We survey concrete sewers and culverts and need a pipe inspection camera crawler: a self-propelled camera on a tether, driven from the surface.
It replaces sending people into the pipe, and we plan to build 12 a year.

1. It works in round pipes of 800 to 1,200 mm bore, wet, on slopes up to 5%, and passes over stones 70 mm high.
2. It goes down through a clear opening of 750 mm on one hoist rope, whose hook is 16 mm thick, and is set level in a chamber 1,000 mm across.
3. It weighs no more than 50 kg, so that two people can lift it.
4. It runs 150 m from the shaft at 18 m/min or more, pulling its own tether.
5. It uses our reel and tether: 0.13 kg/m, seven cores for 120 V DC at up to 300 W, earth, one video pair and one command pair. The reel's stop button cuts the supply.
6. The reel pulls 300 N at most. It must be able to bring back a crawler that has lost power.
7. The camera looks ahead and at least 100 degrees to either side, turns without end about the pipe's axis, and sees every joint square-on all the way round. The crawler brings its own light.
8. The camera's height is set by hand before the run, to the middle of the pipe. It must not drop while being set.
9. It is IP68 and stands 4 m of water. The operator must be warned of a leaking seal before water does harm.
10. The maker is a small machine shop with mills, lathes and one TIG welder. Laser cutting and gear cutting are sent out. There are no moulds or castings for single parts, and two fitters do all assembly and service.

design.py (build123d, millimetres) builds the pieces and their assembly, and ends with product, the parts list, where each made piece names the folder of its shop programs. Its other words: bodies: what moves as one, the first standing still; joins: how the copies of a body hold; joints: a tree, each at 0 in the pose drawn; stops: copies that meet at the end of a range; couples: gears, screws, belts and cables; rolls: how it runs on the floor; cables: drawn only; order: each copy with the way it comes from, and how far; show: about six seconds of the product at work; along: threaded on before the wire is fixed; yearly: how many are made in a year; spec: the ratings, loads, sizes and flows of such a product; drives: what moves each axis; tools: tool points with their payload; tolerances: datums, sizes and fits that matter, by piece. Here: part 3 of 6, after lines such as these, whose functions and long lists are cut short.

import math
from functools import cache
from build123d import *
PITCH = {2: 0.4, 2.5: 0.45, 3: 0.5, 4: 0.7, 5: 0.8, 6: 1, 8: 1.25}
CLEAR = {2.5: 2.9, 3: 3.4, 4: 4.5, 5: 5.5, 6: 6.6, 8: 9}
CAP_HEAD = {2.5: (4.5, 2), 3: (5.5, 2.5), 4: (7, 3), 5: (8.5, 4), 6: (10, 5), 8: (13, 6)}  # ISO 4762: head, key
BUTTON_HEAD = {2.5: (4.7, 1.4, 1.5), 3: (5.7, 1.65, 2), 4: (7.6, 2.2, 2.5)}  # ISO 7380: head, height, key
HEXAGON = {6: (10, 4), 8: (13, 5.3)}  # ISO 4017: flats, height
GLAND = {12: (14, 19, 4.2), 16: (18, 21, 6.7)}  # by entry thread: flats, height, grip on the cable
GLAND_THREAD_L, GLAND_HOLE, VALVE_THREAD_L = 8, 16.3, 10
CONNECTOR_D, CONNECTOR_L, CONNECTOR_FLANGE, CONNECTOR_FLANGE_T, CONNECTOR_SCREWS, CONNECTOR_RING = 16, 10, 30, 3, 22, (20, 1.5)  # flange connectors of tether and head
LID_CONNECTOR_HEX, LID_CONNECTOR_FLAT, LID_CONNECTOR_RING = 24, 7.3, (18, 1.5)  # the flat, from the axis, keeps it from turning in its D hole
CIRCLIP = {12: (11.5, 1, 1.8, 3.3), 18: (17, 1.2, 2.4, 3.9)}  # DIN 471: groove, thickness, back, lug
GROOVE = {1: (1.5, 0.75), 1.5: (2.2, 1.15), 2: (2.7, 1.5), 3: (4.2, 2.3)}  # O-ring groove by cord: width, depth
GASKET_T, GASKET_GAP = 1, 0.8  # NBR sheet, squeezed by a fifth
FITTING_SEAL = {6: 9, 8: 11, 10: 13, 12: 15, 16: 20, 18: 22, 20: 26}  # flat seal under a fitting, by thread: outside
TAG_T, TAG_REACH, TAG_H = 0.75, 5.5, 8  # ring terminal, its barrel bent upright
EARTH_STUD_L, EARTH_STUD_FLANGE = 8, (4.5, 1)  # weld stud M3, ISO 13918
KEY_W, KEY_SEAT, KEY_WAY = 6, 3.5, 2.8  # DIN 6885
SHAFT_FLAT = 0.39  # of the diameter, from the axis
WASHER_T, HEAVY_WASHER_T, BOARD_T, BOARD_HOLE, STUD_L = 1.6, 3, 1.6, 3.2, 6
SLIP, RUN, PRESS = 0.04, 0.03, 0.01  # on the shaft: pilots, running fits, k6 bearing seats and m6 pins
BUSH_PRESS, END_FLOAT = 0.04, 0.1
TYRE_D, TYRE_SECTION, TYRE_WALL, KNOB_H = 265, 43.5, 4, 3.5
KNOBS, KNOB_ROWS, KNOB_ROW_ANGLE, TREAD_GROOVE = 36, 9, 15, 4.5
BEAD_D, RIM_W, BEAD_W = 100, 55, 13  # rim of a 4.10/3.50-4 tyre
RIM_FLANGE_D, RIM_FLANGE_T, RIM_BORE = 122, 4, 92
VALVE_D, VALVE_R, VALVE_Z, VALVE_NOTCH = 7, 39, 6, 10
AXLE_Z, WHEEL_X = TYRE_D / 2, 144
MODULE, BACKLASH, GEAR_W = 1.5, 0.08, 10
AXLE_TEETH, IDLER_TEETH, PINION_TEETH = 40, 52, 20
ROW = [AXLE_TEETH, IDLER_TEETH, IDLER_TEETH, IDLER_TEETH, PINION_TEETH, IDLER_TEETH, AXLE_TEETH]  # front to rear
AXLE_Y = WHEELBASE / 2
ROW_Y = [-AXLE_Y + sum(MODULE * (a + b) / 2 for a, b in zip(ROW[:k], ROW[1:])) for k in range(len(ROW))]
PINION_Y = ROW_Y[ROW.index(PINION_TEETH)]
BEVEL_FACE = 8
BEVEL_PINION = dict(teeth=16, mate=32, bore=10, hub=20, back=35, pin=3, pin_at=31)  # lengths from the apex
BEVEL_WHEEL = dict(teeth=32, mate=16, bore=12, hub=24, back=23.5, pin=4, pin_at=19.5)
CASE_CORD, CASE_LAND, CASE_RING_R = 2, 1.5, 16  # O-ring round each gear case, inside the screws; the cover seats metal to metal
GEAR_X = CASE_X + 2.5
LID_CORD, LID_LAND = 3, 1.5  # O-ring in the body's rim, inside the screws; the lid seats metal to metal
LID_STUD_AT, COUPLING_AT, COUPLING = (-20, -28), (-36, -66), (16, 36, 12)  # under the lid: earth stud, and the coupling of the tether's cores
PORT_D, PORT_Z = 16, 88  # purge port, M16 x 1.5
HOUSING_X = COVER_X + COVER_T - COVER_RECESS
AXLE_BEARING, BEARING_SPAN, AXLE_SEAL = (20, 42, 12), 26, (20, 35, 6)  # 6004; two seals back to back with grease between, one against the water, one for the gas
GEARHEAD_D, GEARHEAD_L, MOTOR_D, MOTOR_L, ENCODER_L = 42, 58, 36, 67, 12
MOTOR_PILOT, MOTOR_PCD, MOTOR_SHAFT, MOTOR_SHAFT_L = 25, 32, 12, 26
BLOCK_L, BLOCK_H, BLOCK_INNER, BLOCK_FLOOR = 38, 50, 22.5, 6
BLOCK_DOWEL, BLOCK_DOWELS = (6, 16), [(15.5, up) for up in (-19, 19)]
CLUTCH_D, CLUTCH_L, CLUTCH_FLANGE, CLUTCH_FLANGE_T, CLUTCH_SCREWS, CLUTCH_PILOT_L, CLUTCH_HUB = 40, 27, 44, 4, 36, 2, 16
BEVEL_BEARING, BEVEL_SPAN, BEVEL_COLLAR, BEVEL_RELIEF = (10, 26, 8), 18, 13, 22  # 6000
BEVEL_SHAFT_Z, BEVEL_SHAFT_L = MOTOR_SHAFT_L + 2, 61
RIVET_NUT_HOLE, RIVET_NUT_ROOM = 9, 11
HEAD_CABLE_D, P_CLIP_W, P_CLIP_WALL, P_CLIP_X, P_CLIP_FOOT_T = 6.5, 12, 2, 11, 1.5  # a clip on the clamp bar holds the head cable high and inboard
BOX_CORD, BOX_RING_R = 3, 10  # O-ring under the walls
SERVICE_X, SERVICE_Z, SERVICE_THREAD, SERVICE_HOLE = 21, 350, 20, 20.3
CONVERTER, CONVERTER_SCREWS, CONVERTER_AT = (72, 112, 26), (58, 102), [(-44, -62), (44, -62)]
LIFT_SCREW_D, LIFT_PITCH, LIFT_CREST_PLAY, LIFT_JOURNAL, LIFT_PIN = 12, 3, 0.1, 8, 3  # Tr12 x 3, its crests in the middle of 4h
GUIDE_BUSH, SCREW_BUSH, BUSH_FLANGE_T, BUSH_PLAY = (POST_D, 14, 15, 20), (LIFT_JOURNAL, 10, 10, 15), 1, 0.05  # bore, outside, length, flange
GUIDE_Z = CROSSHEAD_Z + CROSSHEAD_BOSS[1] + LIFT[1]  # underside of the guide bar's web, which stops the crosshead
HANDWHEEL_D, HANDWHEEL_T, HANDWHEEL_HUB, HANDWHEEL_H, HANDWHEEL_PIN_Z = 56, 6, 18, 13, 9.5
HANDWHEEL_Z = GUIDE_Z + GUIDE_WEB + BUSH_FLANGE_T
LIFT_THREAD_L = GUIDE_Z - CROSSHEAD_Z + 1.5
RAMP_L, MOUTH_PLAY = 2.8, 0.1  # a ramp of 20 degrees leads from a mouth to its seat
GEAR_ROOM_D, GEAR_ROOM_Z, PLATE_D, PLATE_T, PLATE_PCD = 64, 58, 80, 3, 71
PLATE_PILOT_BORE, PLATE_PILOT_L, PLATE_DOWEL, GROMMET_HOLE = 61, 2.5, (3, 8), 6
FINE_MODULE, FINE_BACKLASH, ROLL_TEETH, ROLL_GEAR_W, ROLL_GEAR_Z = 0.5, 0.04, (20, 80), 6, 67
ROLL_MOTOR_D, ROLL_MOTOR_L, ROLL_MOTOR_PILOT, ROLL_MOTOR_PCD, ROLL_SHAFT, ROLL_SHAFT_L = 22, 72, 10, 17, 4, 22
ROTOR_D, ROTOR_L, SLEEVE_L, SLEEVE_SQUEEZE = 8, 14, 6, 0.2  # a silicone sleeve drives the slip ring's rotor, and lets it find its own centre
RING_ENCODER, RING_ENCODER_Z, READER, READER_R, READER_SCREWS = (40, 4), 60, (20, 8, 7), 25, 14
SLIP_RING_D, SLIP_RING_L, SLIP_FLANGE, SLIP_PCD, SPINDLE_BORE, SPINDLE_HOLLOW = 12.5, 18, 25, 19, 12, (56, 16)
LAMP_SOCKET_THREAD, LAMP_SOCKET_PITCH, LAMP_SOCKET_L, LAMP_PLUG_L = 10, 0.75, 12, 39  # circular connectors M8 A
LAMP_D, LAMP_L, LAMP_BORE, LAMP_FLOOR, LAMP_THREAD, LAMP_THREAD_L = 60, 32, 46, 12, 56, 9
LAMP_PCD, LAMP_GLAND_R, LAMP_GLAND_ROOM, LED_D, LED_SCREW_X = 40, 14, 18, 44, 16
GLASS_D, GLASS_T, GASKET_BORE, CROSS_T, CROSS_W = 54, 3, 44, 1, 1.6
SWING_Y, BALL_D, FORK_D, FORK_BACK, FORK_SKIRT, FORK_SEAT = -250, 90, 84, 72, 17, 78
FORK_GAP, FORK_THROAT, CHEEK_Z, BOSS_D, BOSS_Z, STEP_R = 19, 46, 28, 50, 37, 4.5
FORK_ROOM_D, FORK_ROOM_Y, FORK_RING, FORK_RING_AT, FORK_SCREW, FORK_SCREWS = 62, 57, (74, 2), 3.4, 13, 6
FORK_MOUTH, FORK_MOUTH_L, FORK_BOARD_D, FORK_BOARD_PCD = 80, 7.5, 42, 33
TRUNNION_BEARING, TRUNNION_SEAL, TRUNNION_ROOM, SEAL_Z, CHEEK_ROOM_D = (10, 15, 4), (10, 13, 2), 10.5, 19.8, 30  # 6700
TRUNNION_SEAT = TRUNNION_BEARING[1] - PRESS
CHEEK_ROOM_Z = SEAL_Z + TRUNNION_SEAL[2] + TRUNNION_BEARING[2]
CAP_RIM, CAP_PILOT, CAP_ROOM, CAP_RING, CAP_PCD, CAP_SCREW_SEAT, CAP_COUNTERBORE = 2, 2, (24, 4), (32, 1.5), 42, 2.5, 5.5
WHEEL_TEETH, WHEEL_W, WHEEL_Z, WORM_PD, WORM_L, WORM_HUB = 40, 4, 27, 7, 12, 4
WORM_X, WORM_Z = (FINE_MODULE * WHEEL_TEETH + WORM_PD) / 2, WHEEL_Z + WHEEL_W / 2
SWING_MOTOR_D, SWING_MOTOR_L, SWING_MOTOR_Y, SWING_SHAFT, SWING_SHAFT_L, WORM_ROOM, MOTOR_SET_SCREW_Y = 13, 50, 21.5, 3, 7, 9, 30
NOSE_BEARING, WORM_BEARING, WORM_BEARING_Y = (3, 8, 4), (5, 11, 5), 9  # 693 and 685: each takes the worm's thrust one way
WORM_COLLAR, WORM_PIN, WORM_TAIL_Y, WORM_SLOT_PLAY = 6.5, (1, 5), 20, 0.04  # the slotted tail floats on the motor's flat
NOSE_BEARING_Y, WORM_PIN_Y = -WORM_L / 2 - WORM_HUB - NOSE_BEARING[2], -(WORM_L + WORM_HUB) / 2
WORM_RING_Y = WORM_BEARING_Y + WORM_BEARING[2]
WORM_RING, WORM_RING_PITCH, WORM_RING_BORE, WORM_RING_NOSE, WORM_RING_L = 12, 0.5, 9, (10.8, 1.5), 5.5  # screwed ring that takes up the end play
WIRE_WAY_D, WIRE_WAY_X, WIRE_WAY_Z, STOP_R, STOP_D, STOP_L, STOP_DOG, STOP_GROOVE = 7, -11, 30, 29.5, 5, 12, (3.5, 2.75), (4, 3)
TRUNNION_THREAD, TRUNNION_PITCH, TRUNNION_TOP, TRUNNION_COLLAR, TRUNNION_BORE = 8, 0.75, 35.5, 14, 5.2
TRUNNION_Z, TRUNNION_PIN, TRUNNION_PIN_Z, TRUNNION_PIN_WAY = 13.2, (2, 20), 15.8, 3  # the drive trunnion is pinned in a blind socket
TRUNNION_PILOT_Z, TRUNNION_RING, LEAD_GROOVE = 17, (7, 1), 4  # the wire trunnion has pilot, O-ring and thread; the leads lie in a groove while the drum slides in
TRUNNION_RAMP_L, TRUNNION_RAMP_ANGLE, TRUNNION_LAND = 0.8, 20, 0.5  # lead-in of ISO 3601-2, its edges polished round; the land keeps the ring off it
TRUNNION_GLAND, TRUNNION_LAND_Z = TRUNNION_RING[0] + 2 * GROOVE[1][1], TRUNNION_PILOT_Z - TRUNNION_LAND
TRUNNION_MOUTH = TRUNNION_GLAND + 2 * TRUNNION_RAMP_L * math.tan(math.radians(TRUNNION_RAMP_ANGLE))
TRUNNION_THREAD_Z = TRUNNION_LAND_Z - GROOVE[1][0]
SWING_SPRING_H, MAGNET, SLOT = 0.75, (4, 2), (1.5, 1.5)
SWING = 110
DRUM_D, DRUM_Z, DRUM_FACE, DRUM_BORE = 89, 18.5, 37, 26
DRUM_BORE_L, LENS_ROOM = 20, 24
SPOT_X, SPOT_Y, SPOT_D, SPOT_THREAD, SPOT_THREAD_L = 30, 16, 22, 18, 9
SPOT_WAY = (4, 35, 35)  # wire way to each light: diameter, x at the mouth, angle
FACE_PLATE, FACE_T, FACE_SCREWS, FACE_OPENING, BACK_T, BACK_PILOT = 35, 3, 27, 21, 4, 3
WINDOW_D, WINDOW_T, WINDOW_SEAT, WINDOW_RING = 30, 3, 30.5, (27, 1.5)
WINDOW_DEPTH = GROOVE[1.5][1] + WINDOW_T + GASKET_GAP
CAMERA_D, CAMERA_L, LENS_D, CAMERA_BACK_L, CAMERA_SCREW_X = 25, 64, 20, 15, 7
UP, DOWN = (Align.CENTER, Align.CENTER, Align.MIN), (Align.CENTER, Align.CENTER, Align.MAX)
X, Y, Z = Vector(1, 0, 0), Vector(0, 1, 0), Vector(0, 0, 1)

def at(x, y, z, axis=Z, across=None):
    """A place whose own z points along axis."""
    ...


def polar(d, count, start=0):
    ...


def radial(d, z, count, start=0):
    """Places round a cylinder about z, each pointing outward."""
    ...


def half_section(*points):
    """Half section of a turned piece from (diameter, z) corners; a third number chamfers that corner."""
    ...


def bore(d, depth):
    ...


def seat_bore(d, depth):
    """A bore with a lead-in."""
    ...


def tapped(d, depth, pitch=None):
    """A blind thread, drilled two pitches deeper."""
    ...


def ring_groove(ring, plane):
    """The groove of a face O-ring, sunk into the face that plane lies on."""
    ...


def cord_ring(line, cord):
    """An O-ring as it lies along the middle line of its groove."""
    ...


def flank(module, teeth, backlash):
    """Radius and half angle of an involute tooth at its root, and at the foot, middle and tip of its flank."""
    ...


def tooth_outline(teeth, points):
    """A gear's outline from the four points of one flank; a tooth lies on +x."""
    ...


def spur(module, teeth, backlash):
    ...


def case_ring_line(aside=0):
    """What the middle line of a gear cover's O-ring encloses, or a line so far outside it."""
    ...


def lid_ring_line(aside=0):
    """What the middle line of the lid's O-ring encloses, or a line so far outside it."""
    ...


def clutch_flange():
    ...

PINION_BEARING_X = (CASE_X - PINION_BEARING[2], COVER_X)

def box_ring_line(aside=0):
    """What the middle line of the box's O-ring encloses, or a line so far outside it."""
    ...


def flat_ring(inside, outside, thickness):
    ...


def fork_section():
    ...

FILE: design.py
def fork_crest():
    """What stands above the cheeks: boss, arm and neck."""
    with BuildSketch() as crest:
        Circle(BOSS_D / 2)
        Rectangle(BOSS_D, FORK_THROAT, align=(Align.CENTER, Align.MIN))
        with Locations((0, FORK_THROAT)):
            Rectangle(BALL_D, BALL_D / 2, align=(Align.CENTER, Align.MIN))
        fillet([v for v in crest.vertices() if abs(v.X) == BOSS_D / 2 and v.Y == FORK_THROAT], STEP_R)
    return crest.sketch


FORK_SCREW_PLACES = [at(0, FORK_BACK, 0, Y) * p for p in radial(FORK_D, FORK_SCREW, FORK_SCREWS)]


@cache
def make_fork():
    with BuildPart() as fork:
        revolve(fork_section(), Axis.Y)
        with Locations((0, FORK_THROAT, 0)):
            Box(2 * BALL_D, 2 * BALL_D, 2 * FORK_GAP, align=(Align.CENTER, Align.MAX, Align.CENTER), mode=Mode.SUBTRACT)
        for s in (1, -1):
            cheek = at(0, 0, 0, s * Z, s * X)
            with BuildSketch(Plane(cheek).offset(CHEEK_Z)):
                Rectangle(2 * BALL_D, 2 * BALL_D)
                add(fork_crest(), mode=Mode.SUBTRACT)
            extrude(amount=BALL_D / 2, mode=Mode.SUBTRACT)
            with Locations(cheek * Pos(0, 0, BOSS_Z)):
                Cylinder(BOSS_D / 2 + 0.5, BALL_D / 2, align=UP, mode=Mode.SUBTRACT)
                seat_bore(CHEEK_ROOM_D, BOSS_Z - CHEEK_ROOM_Z)
                bore(TRUNNION_ROOM, BOSS_Z)
                with PolarLocations(CAP_PCD / 2, 4):
                    tapped(2.5, 6.5)
            with Locations(cheek * Pos(0, 0, CHEEK_ROOM_Z)):
                seat_bore(TRUNNION_SEAT, TRUNNION_BEARING[2])
            with Locations(cheek * Pos(0, 0, SEAL_Z + TRUNNION_SEAL[2])):
                bore(*TRUNNION_SEAL[1:])
            with Locations(at(WIRE_WAY_X, FORK_BACK, s * WIRE_WAY_Z, Y)):
                bore(WIRE_WAY_D, FORK_BACK)
        with Locations(at(WORM_X, FORK_BACK, WORM_Z, Y)):
            bore(SWING_MOTOR_D, FORK_BACK - SWING_MOTOR_Y)
            tapped(WORM_RING, FORK_BACK - WORM_RING_Y - 2 * WORM_RING_PITCH, WORM_RING_PITCH)
            bore(WORM_BEARING[1], FORK_BACK - WORM_BEARING_Y + 0.5)
            bore(WORM_ROOM, FORK_BACK - NOSE_BEARING_Y - NOSE_BEARING[2])
            bore(NOSE_BEARING[1], FORK_BACK - NOSE_BEARING_Y)
            bore(WORM_COLLAR, FORK_BACK - NOSE_BEARING_Y + 0.5)  # clears the inner ring
        with Locations(*[at(x, FORK_ROOM_Y, 0, Y) for x, _ in polar(FORK_BOARD_PCD, 2)]):
            tapped(3, 7)
        with Locations((WORM_X, MOTOR_SET_SCREW_Y, BALL_D / 2)):
            bore(3, BALL_D / 2 - WORM_Z)
        with Locations(at(0, STOP_R, -BALL_D / 2, -Z)):
            bore(STOP_D, BALL_D / 2)
        with Locations(*FORK_SCREW_PLACES):
            bore(CLEAR[3], FORK_D - FORK_SEAT)
    return fork.part


@cache
def make_fork_cap():
    r, crown, pilot = BOSS_D / 2, BALL_D / 2 - BOSS_Z, (CHEEK_ROOM_D - SLIP) / 2
    rise = crown - CAP_RIM
    with BuildPart() as cap:
        with BuildSketch(Plane.XZ):
            with BuildLine():
                Polyline((0, crown), (0, CAP_ROOM[1]), (CAP_ROOM[0] / 2, CAP_ROOM[1]), (CAP_ROOM[0] / 2, -CAP_PILOT), (pilot - 0.4, -CAP_PILOT),
                         (pilot, 0.4 - CAP_PILOT), (pilot, 0), (r, 0), (r, CAP_RIM))
                RadiusArc((r, CAP_RIM), (0, crown), -(r**2 + rise**2) / (2 * rise))
            make_face()
        revolve(axis=Axis.Z)
        ring_groove(CAP_RING, Plane(at(0, 0, 0, -Z)))
        with Locations((0, 0, crown)), PolarLocations(CAP_PCD / 2, 4):
            bore(CAP_COUNTERBORE, crown - CAP_SCREW_SEAT)
            bore(CLEAR[2.5], crown)
    return cap.part


def drum_section():
    r = DRUM_D / 2
    edge = math.sqrt(r**2 - DRUM_Z**2)
    with BuildSketch(Plane.XZ) as half:
        with BuildLine():
            Polyline((edge, DRUM_Z), (0, DRUM_Z), (0, -DRUM_Z), (edge, -DRUM_Z))
            RadiusArc((edge, -DRUM_Z), (edge, DRUM_Z), -r)
        make_face()
    return half.sketch


SPOT_WAYS = [at(s * SPOT_WAY[1], -SPOT_Y, 0, Vector(s * math.sin(math.radians(SPOT_WAY[2])), -math.cos(math.radians(SPOT_WAY[2])), 0), Z) for s in (-1, 1)]
SPOT_WAY_L = 44


@cache
def make_drum():
    with BuildPart() as drum:
        revolve(drum_section(), Axis.Z)
        Box(DRUM_D + 2, 2 * DRUM_FACE, DRUM_D, mode=Mode.INTERSECT)
        for s in (-1, 1):
            with Locations((s * (DRUM_Z + DRUM_D / 4), -SPOT_Y, 0)):  # steps that set the lights back from the window
                Box(DRUM_D / 2, DRUM_D / 2, DRUM_D, align=(Align.CENTER, Align.MAX, Align.CENTER), mode=Mode.SUBTRACT)
            with Locations(at(s * SPOT_X, -SPOT_Y, 0, -Y)):
                tapped(SPOT_THREAD, SPOT_THREAD_L + 2, 1)
            with Locations(at(0, s * DRUM_FACE, 0, s * Y)):
                bore(WINDOW_SEAT, WINDOW_DEPTH if s < 0 else GROOVE[WINDOW_RING[1]][1])
                with GridLocations(FACE_SCREWS, FACE_SCREWS, 2, 2):
                    tapped(2.5, 6)
        with Locations(at(0, DRUM_FACE, 0, Y)):
            bore(DRUM_BORE, DRUM_BORE_L)
            bore(LENS_ROOM, 2 * DRUM_FACE)
        with Locations((0, 0, DRUM_Z)):
            seat_bore(TRUNNION_BEARING[0], DRUM_Z - TRUNNION_Z)
        with Locations(*radial(DRUM_D, TRUNNION_PIN_Z, 2)):
            bore(TRUNNION_PIN_WAY, (DRUM_D - TRUNNION_PIN[1]) / 2)
            bore(TRUNNION_PIN[0], DRUM_D / 2)
        with Locations(at(0, 0, -DRUM_Z, -Z)):
            bore(TRUNNION_BEARING[0], DRUM_Z - TRUNNION_PILOT_Z)
            bore(TRUNNION_GLAND, DRUM_Z - TRUNNION_THREAD_Z)
            bore(TRUNNION_THREAD, DRUM_Z)
        with Locations(at(0, 0, -TRUNNION_PILOT_Z, -Z)):  # lead-in for the O-ring
            Cone(TRUNNION_GLAND / 2, TRUNNION_MOUTH / 2, TRUNNION_RAMP_L, align=DOWN, mode=Mode.SUBTRACT)
        with Locations((0, 0, -TRUNNION_PILOT_Z)):
            Box(LEAD_GROOVE, DRUM_D, DRUM_Z, align=(Align.CENTER, Align.MIN, Align.MAX), mode=Mode.SUBTRACT)
        with Locations(*SPOT_WAYS):
            bore(SPOT_WAY[0], SPOT_WAY_L)
        with BuildSketch(Plane.XY.offset(-DRUM_Z)):  # track of the stop screw
            with BuildLine(mode=Mode.PRIVATE) as track:
                CenterArc((0, 0), STOP_R, 90 - SWING, 2 * SWING)
            SlotArc(track.wire(), STOP_GROOVE[0])
        extrude(amount=STOP_GROOVE[1], mode=Mode.SUBTRACT)
    return drum.part


def drum_plate():
    with BuildSketch() as plate:
        RectangleRounded(FACE_PLATE, FACE_PLATE, 3)
        with GridLocations(FACE_SCREWS, FACE_SCREWS, 2, 2):
            Circle(CLEAR[2.5] / 2, mode=Mode.SUBTRACT)
    return plate.sketch


@cache
def make_drum_bezel():
    with BuildPart() as bezel:
        extrude(drum_plate(), FACE_T)
        Hole(FACE_OPENING / 2)
    return bezel.part


@cache
def make_drum_back():
    with BuildPart() as back:
        extrude(drum_plate(), BACK_T)
        Cylinder((DRUM_BORE - SLIP) / 2, BACK_PILOT, align=DOWN)
        with Locations((-CAMERA_SCREW_X, 0), (CAMERA_SCREW_X, 0)):
            Hole(CLEAR[2.5] / 2)
    return back.part


def trunnion_journal(foot, edge):
    """Pilot, journal and bearing shoulder that both trunnions share; like all their heights, the foot's is taken from the ball's centre."""
    journal, shoulder = TRUNNION_BEARING[0], CHEEK_ROOM_Z + END_FLOAT / 2
    return [(journal - RUN, foot, edge), (journal - RUN, DRUM_Z), (journal, FORK_GAP), (journal, shoulder), (journal + 1.5, shoulder)]


@cache
def make_drive_trunnion():
    seat, collar = TRUNNION_THREAD - RUN, CHEEK_ROOM_Z + 0.4
    with BuildPart() as trunnion:
        revolve(half_section((0, TRUNNION_Z), *trunnion_journal(TRUNNION_Z, 0.3), (TRUNNION_BEARING[0] + 1.5, collar), (TRUNNION_COLLAR, collar), (TRUNNION_COLLAR, WHEEL_Z),
                             (seat, WHEEL_Z), (seat, TRUNNION_TOP, 0.5), (0, TRUNNION_TOP)), Axis.Z)
        with Locations((0, 0, TRUNNION_PIN_Z)):
            Cylinder(TRUNNION_PIN[0] / 2, TRUNNION_COLLAR, rotation=(0, 90, 0), mode=Mode.SUBTRACT)
        with Locations((0, 0, TRUNNION_TOP)):
            bore(MAGNET[0] + 0.1, MAGNET[1])
            Box(TRUNNION_COLLAR, *SLOT, align=DOWN, mode=Mode.SUBTRACT)  # in line with the pin's hole, to turn it by
    return trunnion.part


WIRE_TRUNNION_Z, WIRE_TRUNNION_TOP = LENS_ROOM / 2, CHEEK_ROOM_Z + 3


@cache
def make_wire_trunnion():
    neck, land = TRUNNION_RING[0], TRUNNION_GLAND - MOUTH_PLAY
    with BuildPart() as trunnion:
        revolve(half_section((TRUNNION_BORE, WIRE_TRUNNION_Z), (TRUNNION_THREAD, WIRE_TRUNNION_Z, 0.5), (TRUNNION_THREAD, TRUNNION_THREAD_Z), (neck, TRUNNION_THREAD_Z),
                             (neck, TRUNNION_LAND_Z), (land, TRUNNION_LAND_Z), (land, TRUNNION_PILOT_Z), *trunnion_journal(TRUNNION_PILOT_Z, 0.2),
                             (TRUNNION_BEARING[0] + 1.5, WIRE_TRUNNION_TOP, 0.3), (TRUNNION_BORE, WIRE_TRUNNION_TOP, 0.5)), Axis.Z)
        with Locations((0, 0, WIRE_TRUNNION_TOP)):
            Box(TRUNNION_COLLAR, *SLOT, align=DOWN, mode=Mode.SUBTRACT)  # for a screwdriver
    return trunnion.part


WORM_SLOT = (-SWING_SHAFT * SHAFT_FLAT - WORM_SLOT_PLAY, SWING_SHAFT / 2 + WORM_SLOT_PLAY)  # its two walls


@cache
def make_worm_shaft():
    """From the worm's middle, z toward the motor."""
    nose, journal, worm = NOSE_BEARING[0], WORM_BEARING[0], WORM_L / 2
    with BuildPart() as shaft:
        revolve(half_section((0, NOSE_BEARING_Y), (nose, NOSE_BEARING_Y, 0.3), (nose, worm), (WORM_COLLAR, worm), (WORM_COLLAR, WORM_BEARING_Y), (journal, WORM_BEARING_Y),
                             (journal, WORM_TAIL_Y, 0.3), (0, WORM_TAIL_Y)), Axis.Z)
        with Locations((0, 0, WORM_PIN_Y)):
            Cylinder(WORM_PIN[0] / 2, WORM_COLLAR, rotation=(90, 0, 0), mode=Mode.SUBTRACT)
        with Locations((WORM_SLOT[0], 0, WORM_RING_Y)):
            Box(WORM_SLOT[1] - WORM_SLOT[0], WORM_COLLAR, WORM_TAIL_Y, align=(Align.MIN, Align.CENTER, Align.MIN), mode=Mode.SUBTRACT)
    return shaft.part


@cache
def make_worm_ring():
    nose, length = WORM_RING_NOSE
    with BuildPart() as ring:
        revolve(half_section((WORM_RING_BORE, 0), (nose, 0), (nose, length), (WORM_RING, length, 0.3), (WORM_RING, WORM_RING_L), (WORM_RING_BORE, WORM_RING_L)), Axis.Z)
        with Locations((0, 0, WORM_RING_L)):
            Box(WORM_RING + 1, SLOT[0], SLOT[1] / 2, align=DOWN, mode=Mode.SUBTRACT)  # for a screwdriver
    return ring.part


# ---- Bought parts
def hexagon(flats, z, height, mode=Mode.ADD):
    with BuildSketch(Plane.XY.offset(z)) as outline:
        RegularPolygon(flats / 2, 6, major_radius=False)
    extrude(outline.sketch, height, mode=mode)


def shank(d, length):
    return [(0, -length), (d, -length, 0.6 * PITCH[d]), (d, 0)]


@cache
def make_cap_screw(d, length):
    head, key = CAP_HEAD[d]
    with BuildPart() as screw:
        revolve(half_section(*shank(d, length), (head, 0), (head, d, d / 10), (0, d)), Axis.Z)
        hexagon(key, 0.45 * d, d, Mode.SUBTRACT)
    return screw.part


@cache
def make_button_screw(d, length):
    head, height, key = BUTTON_HEAD[d]
    with BuildPart() as screw:
        with BuildSketch(Plane.XZ):
            with BuildLine():
                rim, crown = (head / 2, 0.15 * height), (0.2 * head + 0.1, height)
                Polyline(crown, (0, height), (0, -length), (d / 2, -length), (d / 2, 0), (head / 2, 0), rim)
                RadiusArc(rim, crown, -0.55 * head)
            make_face()
        revolve(axis=Axis.Z)
        hexagon(key, 0.4 * height, height, Mode.SUBTRACT)
    return screw.part


@cache
def make_countersunk_screw(d, length):
    with BuildPart() as screw:
        revolve(half_section(*shank(d, length)[:2], (d, -0.62 * d), (2.24 * d, 0), (0, 0)), Axis.Z)
        hexagon(0.625 * d, -0.44 * d, d, Mode.SUBTRACT)
    return screw.part


@cache
def make_tapping_screw(d, length, head, height):
    with BuildPart() as screw:
        revolve(half_section((0, -length), (d, d - length), (d, 0), (head, 0), (head, height, 0.45 * height), (0, height)), Axis.Z)
        with Locations((0, 0, height)), PolarLocations(0, 2, 0, 180):
            Box(0.5 * head, 0.1 * head, 0.6 * height, align=DOWN, mode=Mode.SUBTRACT)
    return screw.part


@cache
def make_hex_bolt(d, length):
    flats, height = HEXAGON[d]
    with BuildPart() as bolt:
        revolve(half_section(*shank(d, length), (0, 0)), Axis.Z)
        hexagon(flats, 0, height)
    return bolt.part


@cache
def make_set_screw(d, length):
    with BuildPart() as screw:
        revolve(half_section(*shank(d, length), (0, 0)), Axis.Z)
        hexagon(d / 2, -0.5 * d, d, Mode.SUBTRACT)
    return screw.part


@cache
def make_stop_screw():
    dog, tip = STOP_DOG[0], -STOP_L
    with BuildPart() as screw:
        revolve(half_section((0, tip), (dog, tip), (dog, tip + STOP_DOG[1]), (STOP_D, tip + STOP_DOG[1], 0.5), (STOP_D, 0), (0, 0)), Axis.Z)
        hexagon(STOP_D / 2, -0.6 * STOP_D, STOP_D, Mode.SUBTRACT)
    return screw.part


@cache
def make_nut(d, flats, height):
    with BuildPart() as nut:
        hexagon(flats, 0, height)
        Hole(d / 2)
    return nut.part


@cache
def make_slotted_nut(d, outside, height):
    with BuildPart() as nut:
        revolve(half_section((d, 0), (outside, 0), (outside, height, 0.3), (d, height)), Axis.Z)
        with PolarLocations(outside / 2, 4):
            Box(outside / 8, outside / 8, height, align=UP, mode=Mode.SUBTRACT)
    return nut.part


@cache
def make_washer(inside, outside, thickness):
    return flat_ring(inside, outside, thickness)


@cache
def make_fitting_seal(d):
    return flat_ring(d, FITTING_SEAL[d], GASKET_T)


@cache
def make_earth_tag():
    with BuildPart() as tag:
        with BuildSketch():
            Circle(5.7 / 2)
            SlotCenterPoint((0, -TAG_REACH / 2), (0, 0), 3.4)
            Circle(3.2 / 2, mode=Mode.SUBTRACT)
        extrude(amount=TAG_T)
        with Locations((0, -TAG_REACH)):
            Cylinder(3.3 / 2, TAG_H, align=UP)
    return tag.part


@cache
def make_earth_stud():
    flange, height = EARTH_STUD_FLANGE
    with BuildPart() as stud:
        revolve(half_section((0, 0), (flange, 0), (flange, height, 0.2), (3, height), (3, EARTH_STUD_L, 0.3), (0, EARTH_STUD_L)), Axis.Z)
    return stud.part


@cache
def make_disc_spring(inside, outside, thickness, height):
    """As it sits, pressed."""
    with BuildPart() as disc:
        revolve(half_section((outside, 0), (outside, thickness), (inside, height), (inside, height - thickness)), Axis.Z)
    return disc.part


@cache
def make_pin(d, length):
    with BuildPart() as pin:
        revolve(half_section((0, 0), (d, 0, d / 12), (d, length, d / 12), (0, length)), Axis.Z)
    return pin.part


@cache
def make_pull_dowel():
    """Its threaded end is at the top."""
    d, length = BLOCK_DOWEL
    with BuildPart() as dowel:
        add(make_pin(d + PRESS, length))
        with Locations((0, 0, length)):
            bore(4 - PITCH[4], 8)
    return dowel.part


@cache
def make_spring_pin(d, length):
    with BuildPart() as pin:
        revolve(half_section((0.6 * d, -length / 2), (d, -length / 2, d / 10), (d, length / 2, d / 10), (0.6 * d, length / 2)), Axis.Z)
        Box(0.12 * d, d, length, align=(Align.CENTER, Align.MAX, Align.CENTER), mode=Mode.SUBTRACT)
    return pin.part


@cache
def make_key(length):
    with BuildPart() as key:
        with BuildSketch():
            SlotOverall(length, KEY_W)
        extrude(amount=KEY_W)
        chamfer(key.edges().group_by(Axis.Z)[-1] + key.edges().group_by(Axis.Z)[0], 0.3)
    return key.part

@cache
def make_circlip(d):
    root, thickness, back, lug = CIRCLIP[d]
    with BuildPart() as ring:
        with BuildSketch():
            with Locations((0, 0.2 * back)):
                Circle(root / 2 + 0.8 * back)
            Rectangle(3 * lug, root, align=(Align.CENTER, Align.MAX))
            Circle(root / 2 + lug, mode=Mode.INTERSECT)
            Circle(root / 2, mode=Mode.SUBTRACT)
            Rectangle(0.9 * lug, root, align=(Align.CENTER, Align.MAX), mode=Mode.SUBTRACT)
            with Locations(*[(s * lug, -math.sqrt((root + lug) ** 2 / 4 - lug**2)) for s in (-1, 1)]):
                Circle(lug / 5, mode=Mode.SUBTRACT)
        extrude(amount=thickness)
    return ring.part


@cache
def make_snap_ring(inside, thickness, width):
    with BuildPart() as ring:
        add(flat_ring(inside, inside + 2 * width, thickness))
        Box(width, inside, thickness, align=(Align.CENTER, Align.MAX, Align.MIN), mode=Mode.SUBTRACT)
    return ring.part


def make_bore_ring(groove, thickness, width):
    return make_snap_ring(groove - 2 * width, thickness, width)


@cache
def make_inner_ring(d, outside, width):
    return flat_ring(d, d + 0.32 * (outside - d), width)


@cache
def make_outer_ring(d, outside, width):
    """With its balls, cage and shields."""
    gap, land = d + 0.32 * (outside - d) + 0.6, outside - 0.32 * (outside - d)
    with BuildPart() as ring:
        revolve(half_section((gap, 0.3), (land, 0.3), (land, 0), (outside, 0), (outside, width), (land, width), (land, width - 0.3), (gap, width - 0.3)), Axis.Z)
    return ring.part


@cache
def make_flanged_bush(d, outside, length, flange):
    """As pressed in; the flange seats on z = 0."""
    inside, end = d + BUSH_PLAY, BUSH_FLANGE_T - length
    with BuildPart() as bush:
        revolve(half_section((inside, end), (outside, end, 0.4), (outside, 0), (flange, 0), (flange, BUSH_FLANGE_T), (inside, BUSH_FLANGE_T, 0.3)), Axis.Z)
    return bush.part


@cache
def make_lift_screw():
    """Its shoulder lies on z = 0, with the thread below."""
    crest, journal, top = LIFT_SCREW_D - LIFT_CREST_PLAY, LIFT_JOURNAL - RUN, HANDWHEEL_Z + HANDWHEEL_H - GUIDE_Z + END_FLOAT
    with BuildPart() as screw:
        revolve(half_section((0, -LIFT_THREAD_L), (crest, -LIFT_THREAD_L, 1), (crest, 0), (journal, 0), (journal, top, 0.5), (0, top)), Axis.Z)
        with Locations(at(0, LIFT_JOURNAL / 2, top - HANDWHEEL_H + HANDWHEEL_PIN_Z, Y)):
            bore(LIFT_PIN, LIFT_JOURNAL)
    return screw.part


@cache
def make_lip_seal(d, outside, width):
    """Its closed side on z = 0; both lips lie on the shaft."""
    h = outside - d
    with BuildPart() as seal:
        revolve(half_section((d, 0.05 * width), (d + 0.3 * h, 0), (outside, 0), (outside, width), (d + 0.75 * h, width), (d + 0.75 * h, 0.3 * width),
                             (d + 0.4 * h, 0.3 * width), (d + 0.4 * h, 0.9 * width), (d + 0.2 * h, 0.9 * width), (d, 0.75 * width), (d, 0.65 * width),
                             (d + 0.2 * h, 0.3 * width), (d, 0.15 * width)), Axis.Z)
    return seal.part


@cache
def make_o_ring(inside, cord):
    with BuildPart() as ring:
        Torus((inside + cord) / 2, cord / 2)
    return ring.part


@cache
def make_box_o_ring():
    return cord_ring(box_ring_line().wire(), BOX_CORD)


@cache
def make_lid_o_ring():
    return cord_ring(lid_ring_line().wire(), LID_CORD)


@cache
def make_cover_o_ring():
    return cord_ring(case_ring_line().wire(), CASE_CORD)


@cache
def make_standoff(length):
    with BuildPart() as standoff:
        hexagon(5.5, 0, length)
        Cylinder(3 / 2, STUD_L, align=DOWN)
        with Locations((0, 0, length)):
            bore(3, STUD_L)
    return standoff.part


@cache
def make_rivet_nut():
    with BuildPart() as nut:
        revolve(half_section((7.2, 0.6), (9.9, 0.6), (9.9, 0), (RIVET_NUT_HOLE, 0), (RIVET_NUT_HOLE, -11, 0.4), (6, -11), (6, -4.5), (7.2, -4.5)), Axis.Z)
    return nut.part


@cache
def make_eye_bolt():
    with BuildPart() as bolt:
        revolve(half_section(*shank(8, 13), (20, 0), (20, 2.7), (5, 6), (0, 6)), Axis.Z)
        with Locations(Location((0, 0, 18.5), (90, 0, 0))):
            Torus(14, 4)
    return bolt.part


@cache
def make_clamping_lever():
    with BuildPart() as lever:
        for x, z, wide, high in ((0, 14, 8.5, 7), (14, 17, 7.5, 6), (29, 24, 9, 6), (45, 27, 9.5, 5.5)):
            with BuildSketch(Plane(at(x, 0, z, X))):
                Ellipse(wide / 2, high / 2)
        loft()
        revolve(half_section(*shank(6, 25), (10, 0), (10, 4), (14, 4), (12.5, 20, 1), (0, 20)), Axis.Z)
    return lever.part


@cache
def make_gland(d):
    flats, height, grip = GLAND[d]
    with BuildPart() as gland:
        revolve(half_section((0, -GLAND_THREAD_L), (d, -GLAND_THREAD_L, 0.7), (d, 0), (flats - 1, 0), (flats - 1, height, 2.5), (0, height)), Axis.Z)
        hexagon(flats, 0, 0.24 * height)
        hexagon(flats, 0.3 * height, 0.35 * height)
        Hole(grip / 2)
    return gland.part


@cache
def make_grommet():
    inside, outside, lip = GROMMET_HOLE - 2.5, GROMMET_HOLE + 2, 1.2
    with BuildPart() as grommet:
        revolve(half_section((inside, -lip), (outside, -lip, 0.8), (outside, 0), (GROMMET_HOLE, 0), (GROMMET_HOLE, PLATE_T), (outside, PLATE_T),
                             (outside, PLATE_T + lip, 0.8), (inside, PLATE_T + lip)), Axis.Z)
    return grommet.part


@cache
def make_purge_plug():
    with BuildPart() as plug:
        revolve(half_section((0, -12), (PORT_D, -12, 1), (PORT_D, 0), (21, 0), (21, 3, 0.5), (0, 3)), Axis.Z)
        hexagon(17, 3, 6)
    return plug.part


@cache
def make_gas_valve():
    with BuildPart() as valve:
        revolve(half_section((0, -VALVE_THREAD_L), (8, -VALVE_THREAD_L, 0.6), (8, 0), (7.7, 0), (7.7, 8), (9.5, 8), (9.5, 18, 1), (0, 18)), Axis.Z)
        hexagon(11, 0, 5)
    return valve.part


@cache
def make_relief_valve():
    """Its sprung poppet lies between the bore and the four outlets."""
    with BuildPart() as valve:
        revolve(half_section((6, -GLAND_THREAD_L), (16, -GLAND_THREAD_L, 0.7), (16, 0), (17, 0), (17, 15, 1), (0, 15), (0, 2), (6, 2)), Axis.Z)
        hexagon(19, 0, 5)
        Cylinder(6 / 2, 2, align=UP, mode=Mode.SUBTRACT)
        with Locations(*radial(17, 9, 4)):
            bore(3, 4)
    return valve.part


def connector_shell(shank_d, pins):
    """A shank into the wall, and M18 x 1 for the plug's ring."""
    with BuildPart() as shell:
        revolve(half_section((0, -CONNECTOR_L), (shank_d, -CONNECTOR_L, 0.6), (shank_d, 0), (18, 0), (18, 16, 0.5), (14, 16), (14, 6), (0, 6)), Axis.Z)
        with Locations((0, 0, 6)), PolarLocations(4.5, pins):
            Cylinder(0.6, 3.5, align=UP)
    return shell.part


@cache
def make_flange_connector(pins):
    with BuildPart() as socket:
        add(connector_shell(CONNECTOR_D - 0.1, pins))
        with BuildSketch():
            RectangleRounded(CONNECTOR_FLANGE, CONNECTOR_FLANGE, 3)
            with GridLocations(CONNECTOR_SCREWS, CONNECTOR_SCREWS, 2, 2):
                Circle(CLEAR[3] / 2, mode=Mode.SUBTRACT)
        extrude(amount=CONNECTOR_FLANGE_T)
    return socket.part


@cache
def make_lid_connector(pins):
    """M16 x 1.5 with a flat; its O-ring lies in a groove under the hexagon."""
    with BuildPart() as socket:
        add(connector_shell(CONNECTOR_D, pins))
        with Locations((0, LID_CONNECTOR_FLAT, 0)):
            Box(CONNECTOR_D, CONNECTOR_D, CONNECTOR_L, align=(Align.CENTER, Align.MIN, Align.MAX), mode=Mode.SUBTRACT)
        hexagon(LID_CONNECTOR_HEX, 0, 5)
        ring_groove(LID_CONNECTOR_RING, Plane(at(0, 0, 0, -Z)))
    return socket.part


@cache
def make_p_clip():
    """As closed on its cable, which runs along y; the screw's hole lies on the origin."""
    grip = HEAD_CABLE_D / 2 + 0.1
    with BuildPart() as clip:
        with BuildSketch():
            Circle(P_CLIP_W / 2)
            Rectangle(P_CLIP_X, P_CLIP_W, align=(Align.MIN, Align.CENTER))
            Circle(5.3 / 2, mode=Mode.SUBTRACT)
        extrude(amount=P_CLIP_FOOT_T)
        with Locations(at(P_CLIP_X, 0, HEAD_CABLE_D / 2 + P_CLIP_WALL, Y)):
            Cylinder(HEAD_CABLE_D / 2 + P_CLIP_WALL - 0.05, P_CLIP_W)
            Cylinder(grip, P_CLIP_W, mode=Mode.SUBTRACT)
    return clip.part


@cache
def make_cable_plug():
    with BuildPart() as plug:
        revolve(half_section((18, 8), (22, 8, 0.7), (22, 22, 0.7), (18, 22), (17, 40), (11, 50), (8.2, 50), (8.2, 16), (18, 16)), Axis.Z)
    return plug.part


@cache
def make_lamp_socket():
    with BuildPart() as socket:
        revolve(half_section((0, -LAMP_SOCKET_L), (LAMP_SOCKET_THREAD, -LAMP_SOCKET_L, 0.5), (LAMP_SOCKET_THREAD, 0), (13, 0), (13, 3, 0.4), (8, 3), (8, -4), (0, -4)), Axis.Z)
    return socket.part


@cache
def make_lamp_plug():
    """As screwed into its socket, whose flange seats on z = 0."""
    with BuildPart() as plug:
        revolve(half_section((0, -3.5), (8, -3.5, 0.4), (8, 3), (10, 3), (10, 7.5), (12.5, 7.5, 0.5), (12.5, LAMP_PLUG_L - 10), (11, LAMP_PLUG_L - 10), (11, LAMP_PLUG_L, 0.5),
                             (4.2, LAMP_PLUG_L), (4.2, LAMP_PLUG_L - 12), (0, LAMP_PLUG_L - 12)), Axis.Z)
    return plug.part


@cache
def make_tether_coupling():
    """Both halves, latched, on their adhesive base."""
    with BuildPart() as coupling:
        Box(*COUPLING, align=UP)
        with Locations((0, 0, COUPLING[2])):
            Box(4, 12, 2, align=UP)  # latch
    return coupling.part


@cache
def make_leak_probe(length):
    """Two bare pins on a foot, which is soldered under a board."""
    with BuildPart() as probe:
        Box(5, 2.5, 2.5, align=UP)
        with Locations((-1.27, 0, 2.5), (1.27, 0, 2.5)):
            Box(0.64, 0.64, length - 2.5, align=UP)
    return probe.part


@cache
def make_service_socket():
    with BuildPart() as socket:
        revolve(half_section((0, -12), (SERVICE_THREAD, -12, 0.7), (SERVICE_THREAD, 0), (28, 0), (28, 4, 1), (22, 4), (22, 22, 0.7), (16, 22), (16, 12), (0, 12)), Axis.Z)
        with Locations((0, 0, 12)), PolarLocations(5, 7):
            Cylinder(0.6, 6, align=UP)
    return socket.part


@cache
def make_service_cap():
    with BuildPart() as cap:
        revolve(half_section((22, 11), (26, 11, 0.7), (26, 30, 1.5), (0, 30), (0, 22), (22, 22)), Axis.Z)
        with BuildSketch(Plane.XY.offset(30)):
            SlotOverall(22, 5, rotation=110)
        extrude(amount=5)
    return cap.part


TOGGLE_PIVOT, TOGGLE_TILT = 7, 12.5


@cache
def make_toggle_switch():
    """The case seats behind the panel on z = 0."""
    with BuildPart() as switch:
        Box(13.2, 8, 10, align=DOWN)
        Cylinder(3, 9, align=UP)
        with Locations((0, 0, 9)):
            bore(4.5, 4.5)
        with Locations((-4.7, 0, -10), (0, 0, -10)):
            Box(0.8, 2, 4, align=DOWN)
    return switch.part


@cache
def make_toggle_lever():
    with BuildPart() as lever:
        with Locations(Location((0, 0, TOGGLE_PIVOT), (0, -TOGGLE_TILT, 0))):
            Sphere(2.2)
            Cone(1, 1.5, 11, align=UP)
            with Locations((0, 0, 11)):
                Sphere(1.55)
    return lever.part


@cache
def make_converter():
    w, l, h = CONVERTER
    with BuildPart() as unit:
        with BuildSketch():
            RectangleRounded(w, l, 3)
            with GridLocations(*CONVERTER_SCREWS, 2, 2):
                Circle(CLEAR[4] / 2, mode=Mode.SUBTRACT)
        extrude(amount=3)
        Box(w, l - 22, h, align=UP)
        with Locations((0, 0, h)), GridLocations(8, 1, 8, 1):
            Box(4, l, 6, align=DOWN, mode=Mode.SUBTRACT)  # cooling fins
        with Locations((0, l / 2 - 7, 3)):
            Box(36, 8, 10, align=UP)  # terminals
    return unit.part


def air_section(inset):
    toe, half = (BEAD_D + BEAD_W) / 2 + inset, RIM_W / 2 - BEAD_W - inset / 2
    with BuildSketch() as room:
        with Locations((TYRE_D / 2 - TYRE_SECTION - KNOB_H, 0)):
            Circle(TYRE_SECTION - TYRE_WALL - inset)
        Polygon((toe, half), (toe, -half), (toe + TYRE_D, -half - TYRE_D), (toe + TYRE_D, half + TYRE_D), align=None, mode=Mode.INTERSECT)
    return room.sketch


def tread_block(row):
    """A diamond block of the given row, counted from the crown."""
    lean, middle = math.radians(row * KNOB_ROW_ANGLE), TYRE_D / 2 - TYRE_SECTION - KNOB_H
    along = 2 * math.pi * (middle + TYRE_SECTION * math.cos(lean)) / KNOBS - TREAD_GROOVE
    across = 2 * TYRE_SECTION * math.radians(KNOB_ROW_ANGLE) - TREAD_GROOVE
    with BuildPart() as block:
        with BuildSketch(Plane(at(middle, 0, 0, Vector(math.cos(lean), 0, math.sin(lean)), Y)).offset(TYRE_SECTION - 2)):
            Polygon((along / 2, 0), (0, across / 2), (-along / 2, 0), (0, -across / 2), align=None)
        extrude(amount=KNOB_H + 2)
        Cylinder(TYRE_D / 2, TYRE_D, rotation=(0, 0, 180), mode=Mode.INTERSECT)
    return block.part


@cache
def make_tyre():
    rows = range(-(KNOB_ROWS // 2), KNOB_ROWS // 2 + 1)
    with BuildPart() as tyre:
        with BuildSketch(Plane.XZ):
            with Locations((TYRE_D / 2 - TYRE_SECTION - KNOB_H, 0)):
                Circle(TYRE_SECTION)
            Rectangle(RIM_FLANGE_D + 2, TYRE_D, mode=Mode.SUBTRACT)
            with Locations((BEAD_D / 2, 0)):
                Rectangle(2 * BEAD_W, RIM_W, align=(Align.MIN, Align.CENTER))
                Rectangle(2 * BEAD_W, RIM_W - 2 * BEAD_W, align=(Align.MIN, Align.CENTER), mode=Mode.SUBTRACT)
            add(air_section(0), mode=Mode.SUBTRACT)
        revolve(axis=Axis.Z)
        blocks = {row: tread_block(row) for row in rows}
        add([Rot(0, 0, 360 * (k + row % 2 / 2) / KNOBS) * blocks[row] for row in rows for k in range(KNOBS)], clean=False)
    return tyre.part


@cache
def make_inner_tube():
    with BuildPart() as tube:
        with BuildSketch(Plane.XZ):
            add(air_section(0.1))
            add(air_section(1.6), mode=Mode.SUBTRACT)
        revolve(axis=Axis.Z)
        with Locations(at(VALVE_R, 0, VALVE_Z, X)):
            Cylinder(VALVE_D / 2 - 0.5, (BEAD_D + BEAD_W) / 2 + 1 - VALVE_R, align=UP)
        with Locations((VALVE_R, 0, VALVE_Z - VALVE_D / 2)):
            Cylinder(VALVE_D / 2, RIM_W / 2, align=UP)
    return tube.part


def bevel_gear(teeth, mate, bore_d, hub, back, pin, pin_at, turn):
    """A straight bevel gear with its apex at the origin and its hub toward +z."""
    delta = math.atan2(teeth, mate)
    cone, virtual = MODULE * teeth / 2 / math.sin(delta), teeth / math.cos(delta)
    pitch = MODULE * virtual / 2
    heel = lambda r: (r * math.cos(delta), cone * math.cos(delta) - (r - pitch) * math.sin(delta))  # radius and z on the back cone
    points = flank(MODULE, virtual, BACKLASH + 0.04)
    toe = 1 - BEVEL_FACE / cone
    (root_r, root_z), (tip_r, tip_z) = heel(points[0][0] - 1), heel(points[3][0] + 0.2)
    with BuildPart() as gear:
        for z in (toe * tip_z - 0.5, root_z + 0.5):
            with BuildSketch(Plane.XY.offset(z)):
                add(tooth_outline(teeth, [(heel(r)[0] * z / heel(r)[1], a / math.cos(delta)) for r, a in points]), rotation=turn)
        loft(ruled=True)
        revolve(half_section((0, toe * root_z), (2 * toe * root_r, toe * root_z), (2 * toe * tip_r, toe * tip_z), (2 * tip_r, tip_z), (2 * root_r, root_z), (0, root_z)),
                Axis.Z, mode=Mode.INTERSECT)
        revolve(half_section((0, root_z), (hub, root_z), (hub, back, 0.5), (0, back)), Axis.Z)
        with Locations((0, 0, back)):
            bore(bore_d, back)
        with Locations(at(0, hub / 2, pin_at, Y)):
            bore(pin, hub)
    return gear.part


@cache
def make_bevel_wheel():
    return bevel_gear(*BEVEL_WHEEL.values(), 0)


@cache
def make_bevel_pinion():
    return bevel_gear(*BEVEL_PINION.values(), 180 / BEVEL_PINION["teeth"])


@cache
def make_drive_motor():
    can = -GEARHEAD_L - MOTOR_L
    with BuildPart() as motor:
        revolve(half_section((0, can - ENCODER_L), (MOTOR_D - 4, can - ENCODER_L, 1), (MOTOR_D - 4, can), (MOTOR_D, can, 0.5), (MOTOR_D, -GEARHEAD_L),
                             (GEARHEAD_D, -GEARHEAD_L, 0.5), (GEARHEAD_D, 0, 0.5), (MOTOR_PILOT - SLIP, 0), (MOTOR_PILOT - SLIP, 2.5, 0.3),
                             (MOTOR_SHAFT + 0.1, 2.5), (MOTOR_SHAFT + 0.1, -12), (0, -12)), Axis.Z)
        with PolarLocations(MOTOR_PCD / 2, 4, 45):
            bore(4, 8)
    return motor.part


@cache
def make_motor_shaft(d, length, inside, neck=4):
    """With a flat toward +x, beyond its neck."""
    with BuildPart() as shaft:
        revolve(half_section((0, -inside), (d, -inside), (d, length, 0.3), (0, length)), Axis.Z)
        with Locations((SHAFT_FLAT * d, 0, neck)):
            Box(d, d, length, align=(Align.MIN, Align.CENTER, Align.MIN), mode=Mode.SUBTRACT)
    return shaft.part


@cache
def make_clutch_case():
    with BuildPart() as case:
        extrude(clutch_flange(), CLUTCH_FLANGE_T)
        revolve(half_section((0, 0), (0, -CLUTCH_L), (CLUTCH_D - SLIP, -CLUTCH_L, 0.5), (CLUTCH_D - SLIP, 0)), Axis.Z)
        pilot, top = BEVEL_BEARING[1] - SLIP, CLUTCH_FLANGE_T + CLUTCH_PILOT_L
        revolve(half_section((BEVEL_RELIEF, CLUTCH_FLANGE_T), (pilot, CLUTCH_FLANGE_T), (pilot, top, 0.3), (BEVEL_RELIEF, top)), Axis.Z)
        bore(26.2, CLUTCH_L)
        Hole(CLUTCH_HUB / 2 + 0.05)
    return case.part


def flatted_bore(d, z, length):
    with BuildSketch(Plane.XY.offset(z)) as outline:
        Circle(d / 2 + 0.01)
        with Locations((SHAFT_FLAT * d + 0.01, 0)):
            Rectangle(d, d, align=(Align.MIN, Align.CENTER), mode=Mode.SUBTRACT)
    extrude(outline.sketch, length, mode=Mode.SUBTRACT)


@cache
def make_clutch_rotor():
    """Input and output hub as one, with the teeth engaged; each is carried by the shaft in it."""
    end = CLUTCH_FLANGE_T + CLUTCH_PILOT_L - 0.5
    with BuildPart() as rotor:
        revolve(half_section((0, -CLUTCH_L + 1), (26, -CLUTCH_L + 1), (26, -0.1), (CLUTCH_HUB, -0.1), (CLUTCH_HUB, end, 0.5), (0, end)), Axis.Z)
        flatted_bore(MOTOR_SHAFT, -CLUTCH_L, CLUTCH_L + MOTOR_SHAFT_L - BLOCK_L + 0.5)
        flatted_bore(BEVEL_BEARING[0], BEVEL_SHAFT_Z - BLOCK_L - 0.5, CLUTCH_L)
    return rotor.part


@cache
def make_roll_motor():
    with BuildPart() as motor:
        revolve(half_section((0, -ROLL_MOTOR_L), (ROLL_MOTOR_D - 1, -ROLL_MOTOR_L, 0.7), (ROLL_MOTOR_D - 1, -ROLL_MOTOR_L / 2), (ROLL_MOTOR_D, -ROLL_MOTOR_L / 2),
                             (ROLL_MOTOR_D, 0, 0.3), (ROLL_MOTOR_PILOT - SLIP, 0), (ROLL_MOTOR_PILOT - SLIP, 2, 0.3), (ROLL_SHAFT + 0.06, 2), (ROLL_SHAFT + 0.06, -8), (0, -8)), Axis.Z)
        with PolarLocations(ROLL_MOTOR_PCD / 2, 2):
            bore(2.5, 5)
    return motor.part


@cache
def make_swing_motor():
    d = SWING_MOTOR_D - SLIP
    with BuildPart() as motor:
        revolve(half_section((0, -SWING_MOTOR_L), (d, -SWING_MOTOR_L, 0.5), (d, 0, 0.3), (SWING_SHAFT + 0.06, 0), (SWING_SHAFT + 0.06, -8), (0, -8)), Axis.Z)
    return motor.part


WORM_LEAD = math.pi * FINE_MODULE


@cache
def make_worm():
    """One start, right hand; a groove lies on +x at z = 0."""
    tip, root = WORM_PD / 2 + FINE_MODULE, WORM_PD / 2 - 1.25 * FINE_MODULE
    half = lambda r: WORM_LEAD / 4 + FINE_BACKLASH / 2 + (r - WORM_PD / 2) * math.tan(math.radians(20))
    with BuildPart() as turn:
        with BuildLine() as path:
            Helix(WORM_LEAD, WORM_LEAD, WORM_PD / 2)
        with BuildSketch(Plane.XZ):
            Polygon((root, -half(root)), (tip + 0.1, -half(tip + 0.1)), (tip + 0.1, half(tip + 0.1)), (root, half(root)), align=None)
        sweep(path=path.line, is_frenet=True)
    with BuildPart() as worm:
        Cylinder(tip, WORM_L, rotation=(0, 0, 30))
        for k in range(-5, 5):
            add(Pos(0, 0, k * WORM_LEAD) * turn.part, mode=Mode.SUBTRACT)
        with Locations((0, 0, WORM_L / 2)):
            Cylinder(root - 0.1, WORM_HUB, align=UP)
        Hole(NOSE_BEARING[0] / 2)
        with Locations((0, 0, -WORM_PIN_Y)):
            Cylinder(WORM_PIN[0] / 2, WORM_PD, rotation=(90, 0, 0), mode=Mode.SUBTRACT)
    return worm.part


@cache
def make_worm_wheel():
    twist = math.degrees(WHEEL_W / 2 * FINE_MODULE / WORM_PD / (FINE_MODULE * WHEEL_TEETH / 2))
    with BuildPart() as wheel:
        for s in (-1, 1):
            with BuildSketch(Plane.XY.offset(s * WHEEL_W / 2)):
                add(spur(FINE_MODULE, WHEEL_TEETH, FINE_BACKLASH), rotation=s * twist)
        loft(ruled=True)
        Hole(TRUNNION_THREAD / 2)
    return wheel.part


@cache
def make_encoder_reader():
    with BuildPart() as reader:
        with BuildSketch():
            RectangleRounded(*READER[:2], 2)
            with Locations((-READER_SCREWS / 2, 0), (READER_SCREWS / 2, 0)):
                Circle(CLEAR[2.5] / 2, mode=Mode.SUBTRACT)
        extrude(amount=READER[2])
    return reader.part


@cache
def make_swing_sensor():
    with BuildPart() as sensor:
        Cylinder(9, BOARD_T, align=DOWN)
        with Locations((0, 0, -BOARD_T)):
            Box(5, 4, 1.5, align=DOWN)
    return sensor.part


@cache
def make_slip_ring_stator():
    with BuildPart() as stator:
        revolve(half_section((5.1, -PLATE_T), (SLIP_RING_D, -PLATE_T), (SLIP_RING_D, 0), (SLIP_FLANGE, 0), (SLIP_FLANGE, 2), (SLIP_RING_D, 2),
                             (SLIP_RING_D, SLIP_RING_L, 0.5), (0, SLIP_RING_L), (0, 12), (5.1, 12)), Axis.Z)
        with PolarLocations(SLIP_PCD / 2, 2):
            Hole(CLEAR[2.5] / 2)
    return stator.part


@cache
def make_slip_ring_rotor():
    with BuildPart() as rotor:
        revolve(half_section((0, -ROTOR_L), (ROTOR_D, -ROTOR_L, 0.5), (ROTOR_D, -PLATE_T - 0.5), (5, -PLATE_T - 0.5), (5, 11.9), (0, 11.9)), Axis.Z)
    return rotor.part


@cache
def make_disc(d, thickness):
    with BuildPart() as disc:
        Cylinder(d / 2, thickness, align=UP)
    return disc.part


@cache
def make_led_module():
    with BuildPart() as led:
        with BuildSketch():
            Circle(LED_D / 2)
            with Locations((-LED_SCREW_X, 0), (LED_SCREW_X, 0)):
                Circle(CLEAR[3] / 2, mode=Mode.SUBTRACT)
            with Locations((0, -LAMP_GLAND_R)):
                Circle(CLEAR[4] / 2, mode=Mode.SUBTRACT)  # for the lead
        extrude(amount=BOARD_T)
        Cylinder(6.5, BOARD_T + 1, align=UP)  # the emitter
    return led.part


@cache
def make_reflector():
    top = LAMP_L - LAMP_FLOOR - BOARD_T
    with BuildPart() as reflector:
        with BuildSketch(Plane.XZ):
            with BuildLine():
                RadiusArc((7, 0), (GASKET_BORE / 2 - 0.3, top), -40)
                Line((GASKET_BORE / 2 - 0.3, top), (LAMP_BORE / 2 - 0.1, top))
                RadiusArc((LAMP_BORE / 2 - 0.1, top), (8.5, 0), 40)
                Line((8.5, 0), (7, 0))
            make_face()
        revolve(axis=Axis.Z)
    return reflector.part


@cache
def make_spot_light():
    with BuildPart() as spot:
        revolve(half_section((0, -SPOT_THREAD_L), (SPOT_THREAD, -SPOT_THREAD_L, 0.6), (SPOT_THREAD, 0), (SPOT_D, 0), (SPOT_D, 3, 0.7),
                             (SPOT_D - 4, 3), (SPOT_D - 4, 2.4), (0, 2.4)), Axis.Z)
    return spot.part


@cache
def make_camera():
    with BuildPart() as camera:
        revolve(half_section((0, 0), (CAMERA_D, 0, 0.5), (CAMERA_D, CAMERA_BACK_L), (LENS_D, CAMERA_BACK_L), (LENS_D, CAMERA_L, 0.5),
                             (LENS_D - 4, CAMERA_L), (LENS_D - 8, CAMERA_L - 2), (0, CAMERA_L - 2)), Axis.Z)
        with Locations(*[at(s * CAMERA_SCREW_X, 0, 0, -Z) for s in (-1, 1)]):
            bore(2.5, 6)
    return camera.part


# ---- Places
SIDES = (1, -1)  # left, right
WHEELS = [(s, y) for s in SIDES for y in (-AXLE_Y, AXLE_Y)]


def side(s, x, y, up=0):
    """On a side of the body, pointing outward."""
    return at(s * x, y, AXLE_Z + up, s * X)


def wheels(x):
    return [side(s, x, y) for s, y in WHEELS]


def lift(z, turn=0):
    return Location((0, 0, z), (0, 0, turn))


def sunk(ring):
    """The middle of a face O-ring, above the joint."""
    return lift(GROOVE[ring[1]][1] / 2)


FLIP, SQUEEZE = at(0, 0, 0, -Z), (GASKET_T - GASKET_GAP) / 2
SEAL, SEALED = lift(-SQUEEZE), lift(GASKET_GAP)  # a flat seal on its face, and what is screwed down on it
IDLERS = [side(s, GEAR_X, y) * lift(0, k % 2 * 180 / teeth) for s in SIDES for k, (y, teeth) in enumerate(zip(ROW_Y, ROW)) if teeth == IDLER_TEETH]
AXLE_BEARINGS = [p * lift(z) for p in wheels(HOUSING_X) for z in (0, BEARING_SPAN)]
PINION_BEARINGS = [side(s, x, PINION_Y) for s in SIDES for x in PINION_BEARING_X]
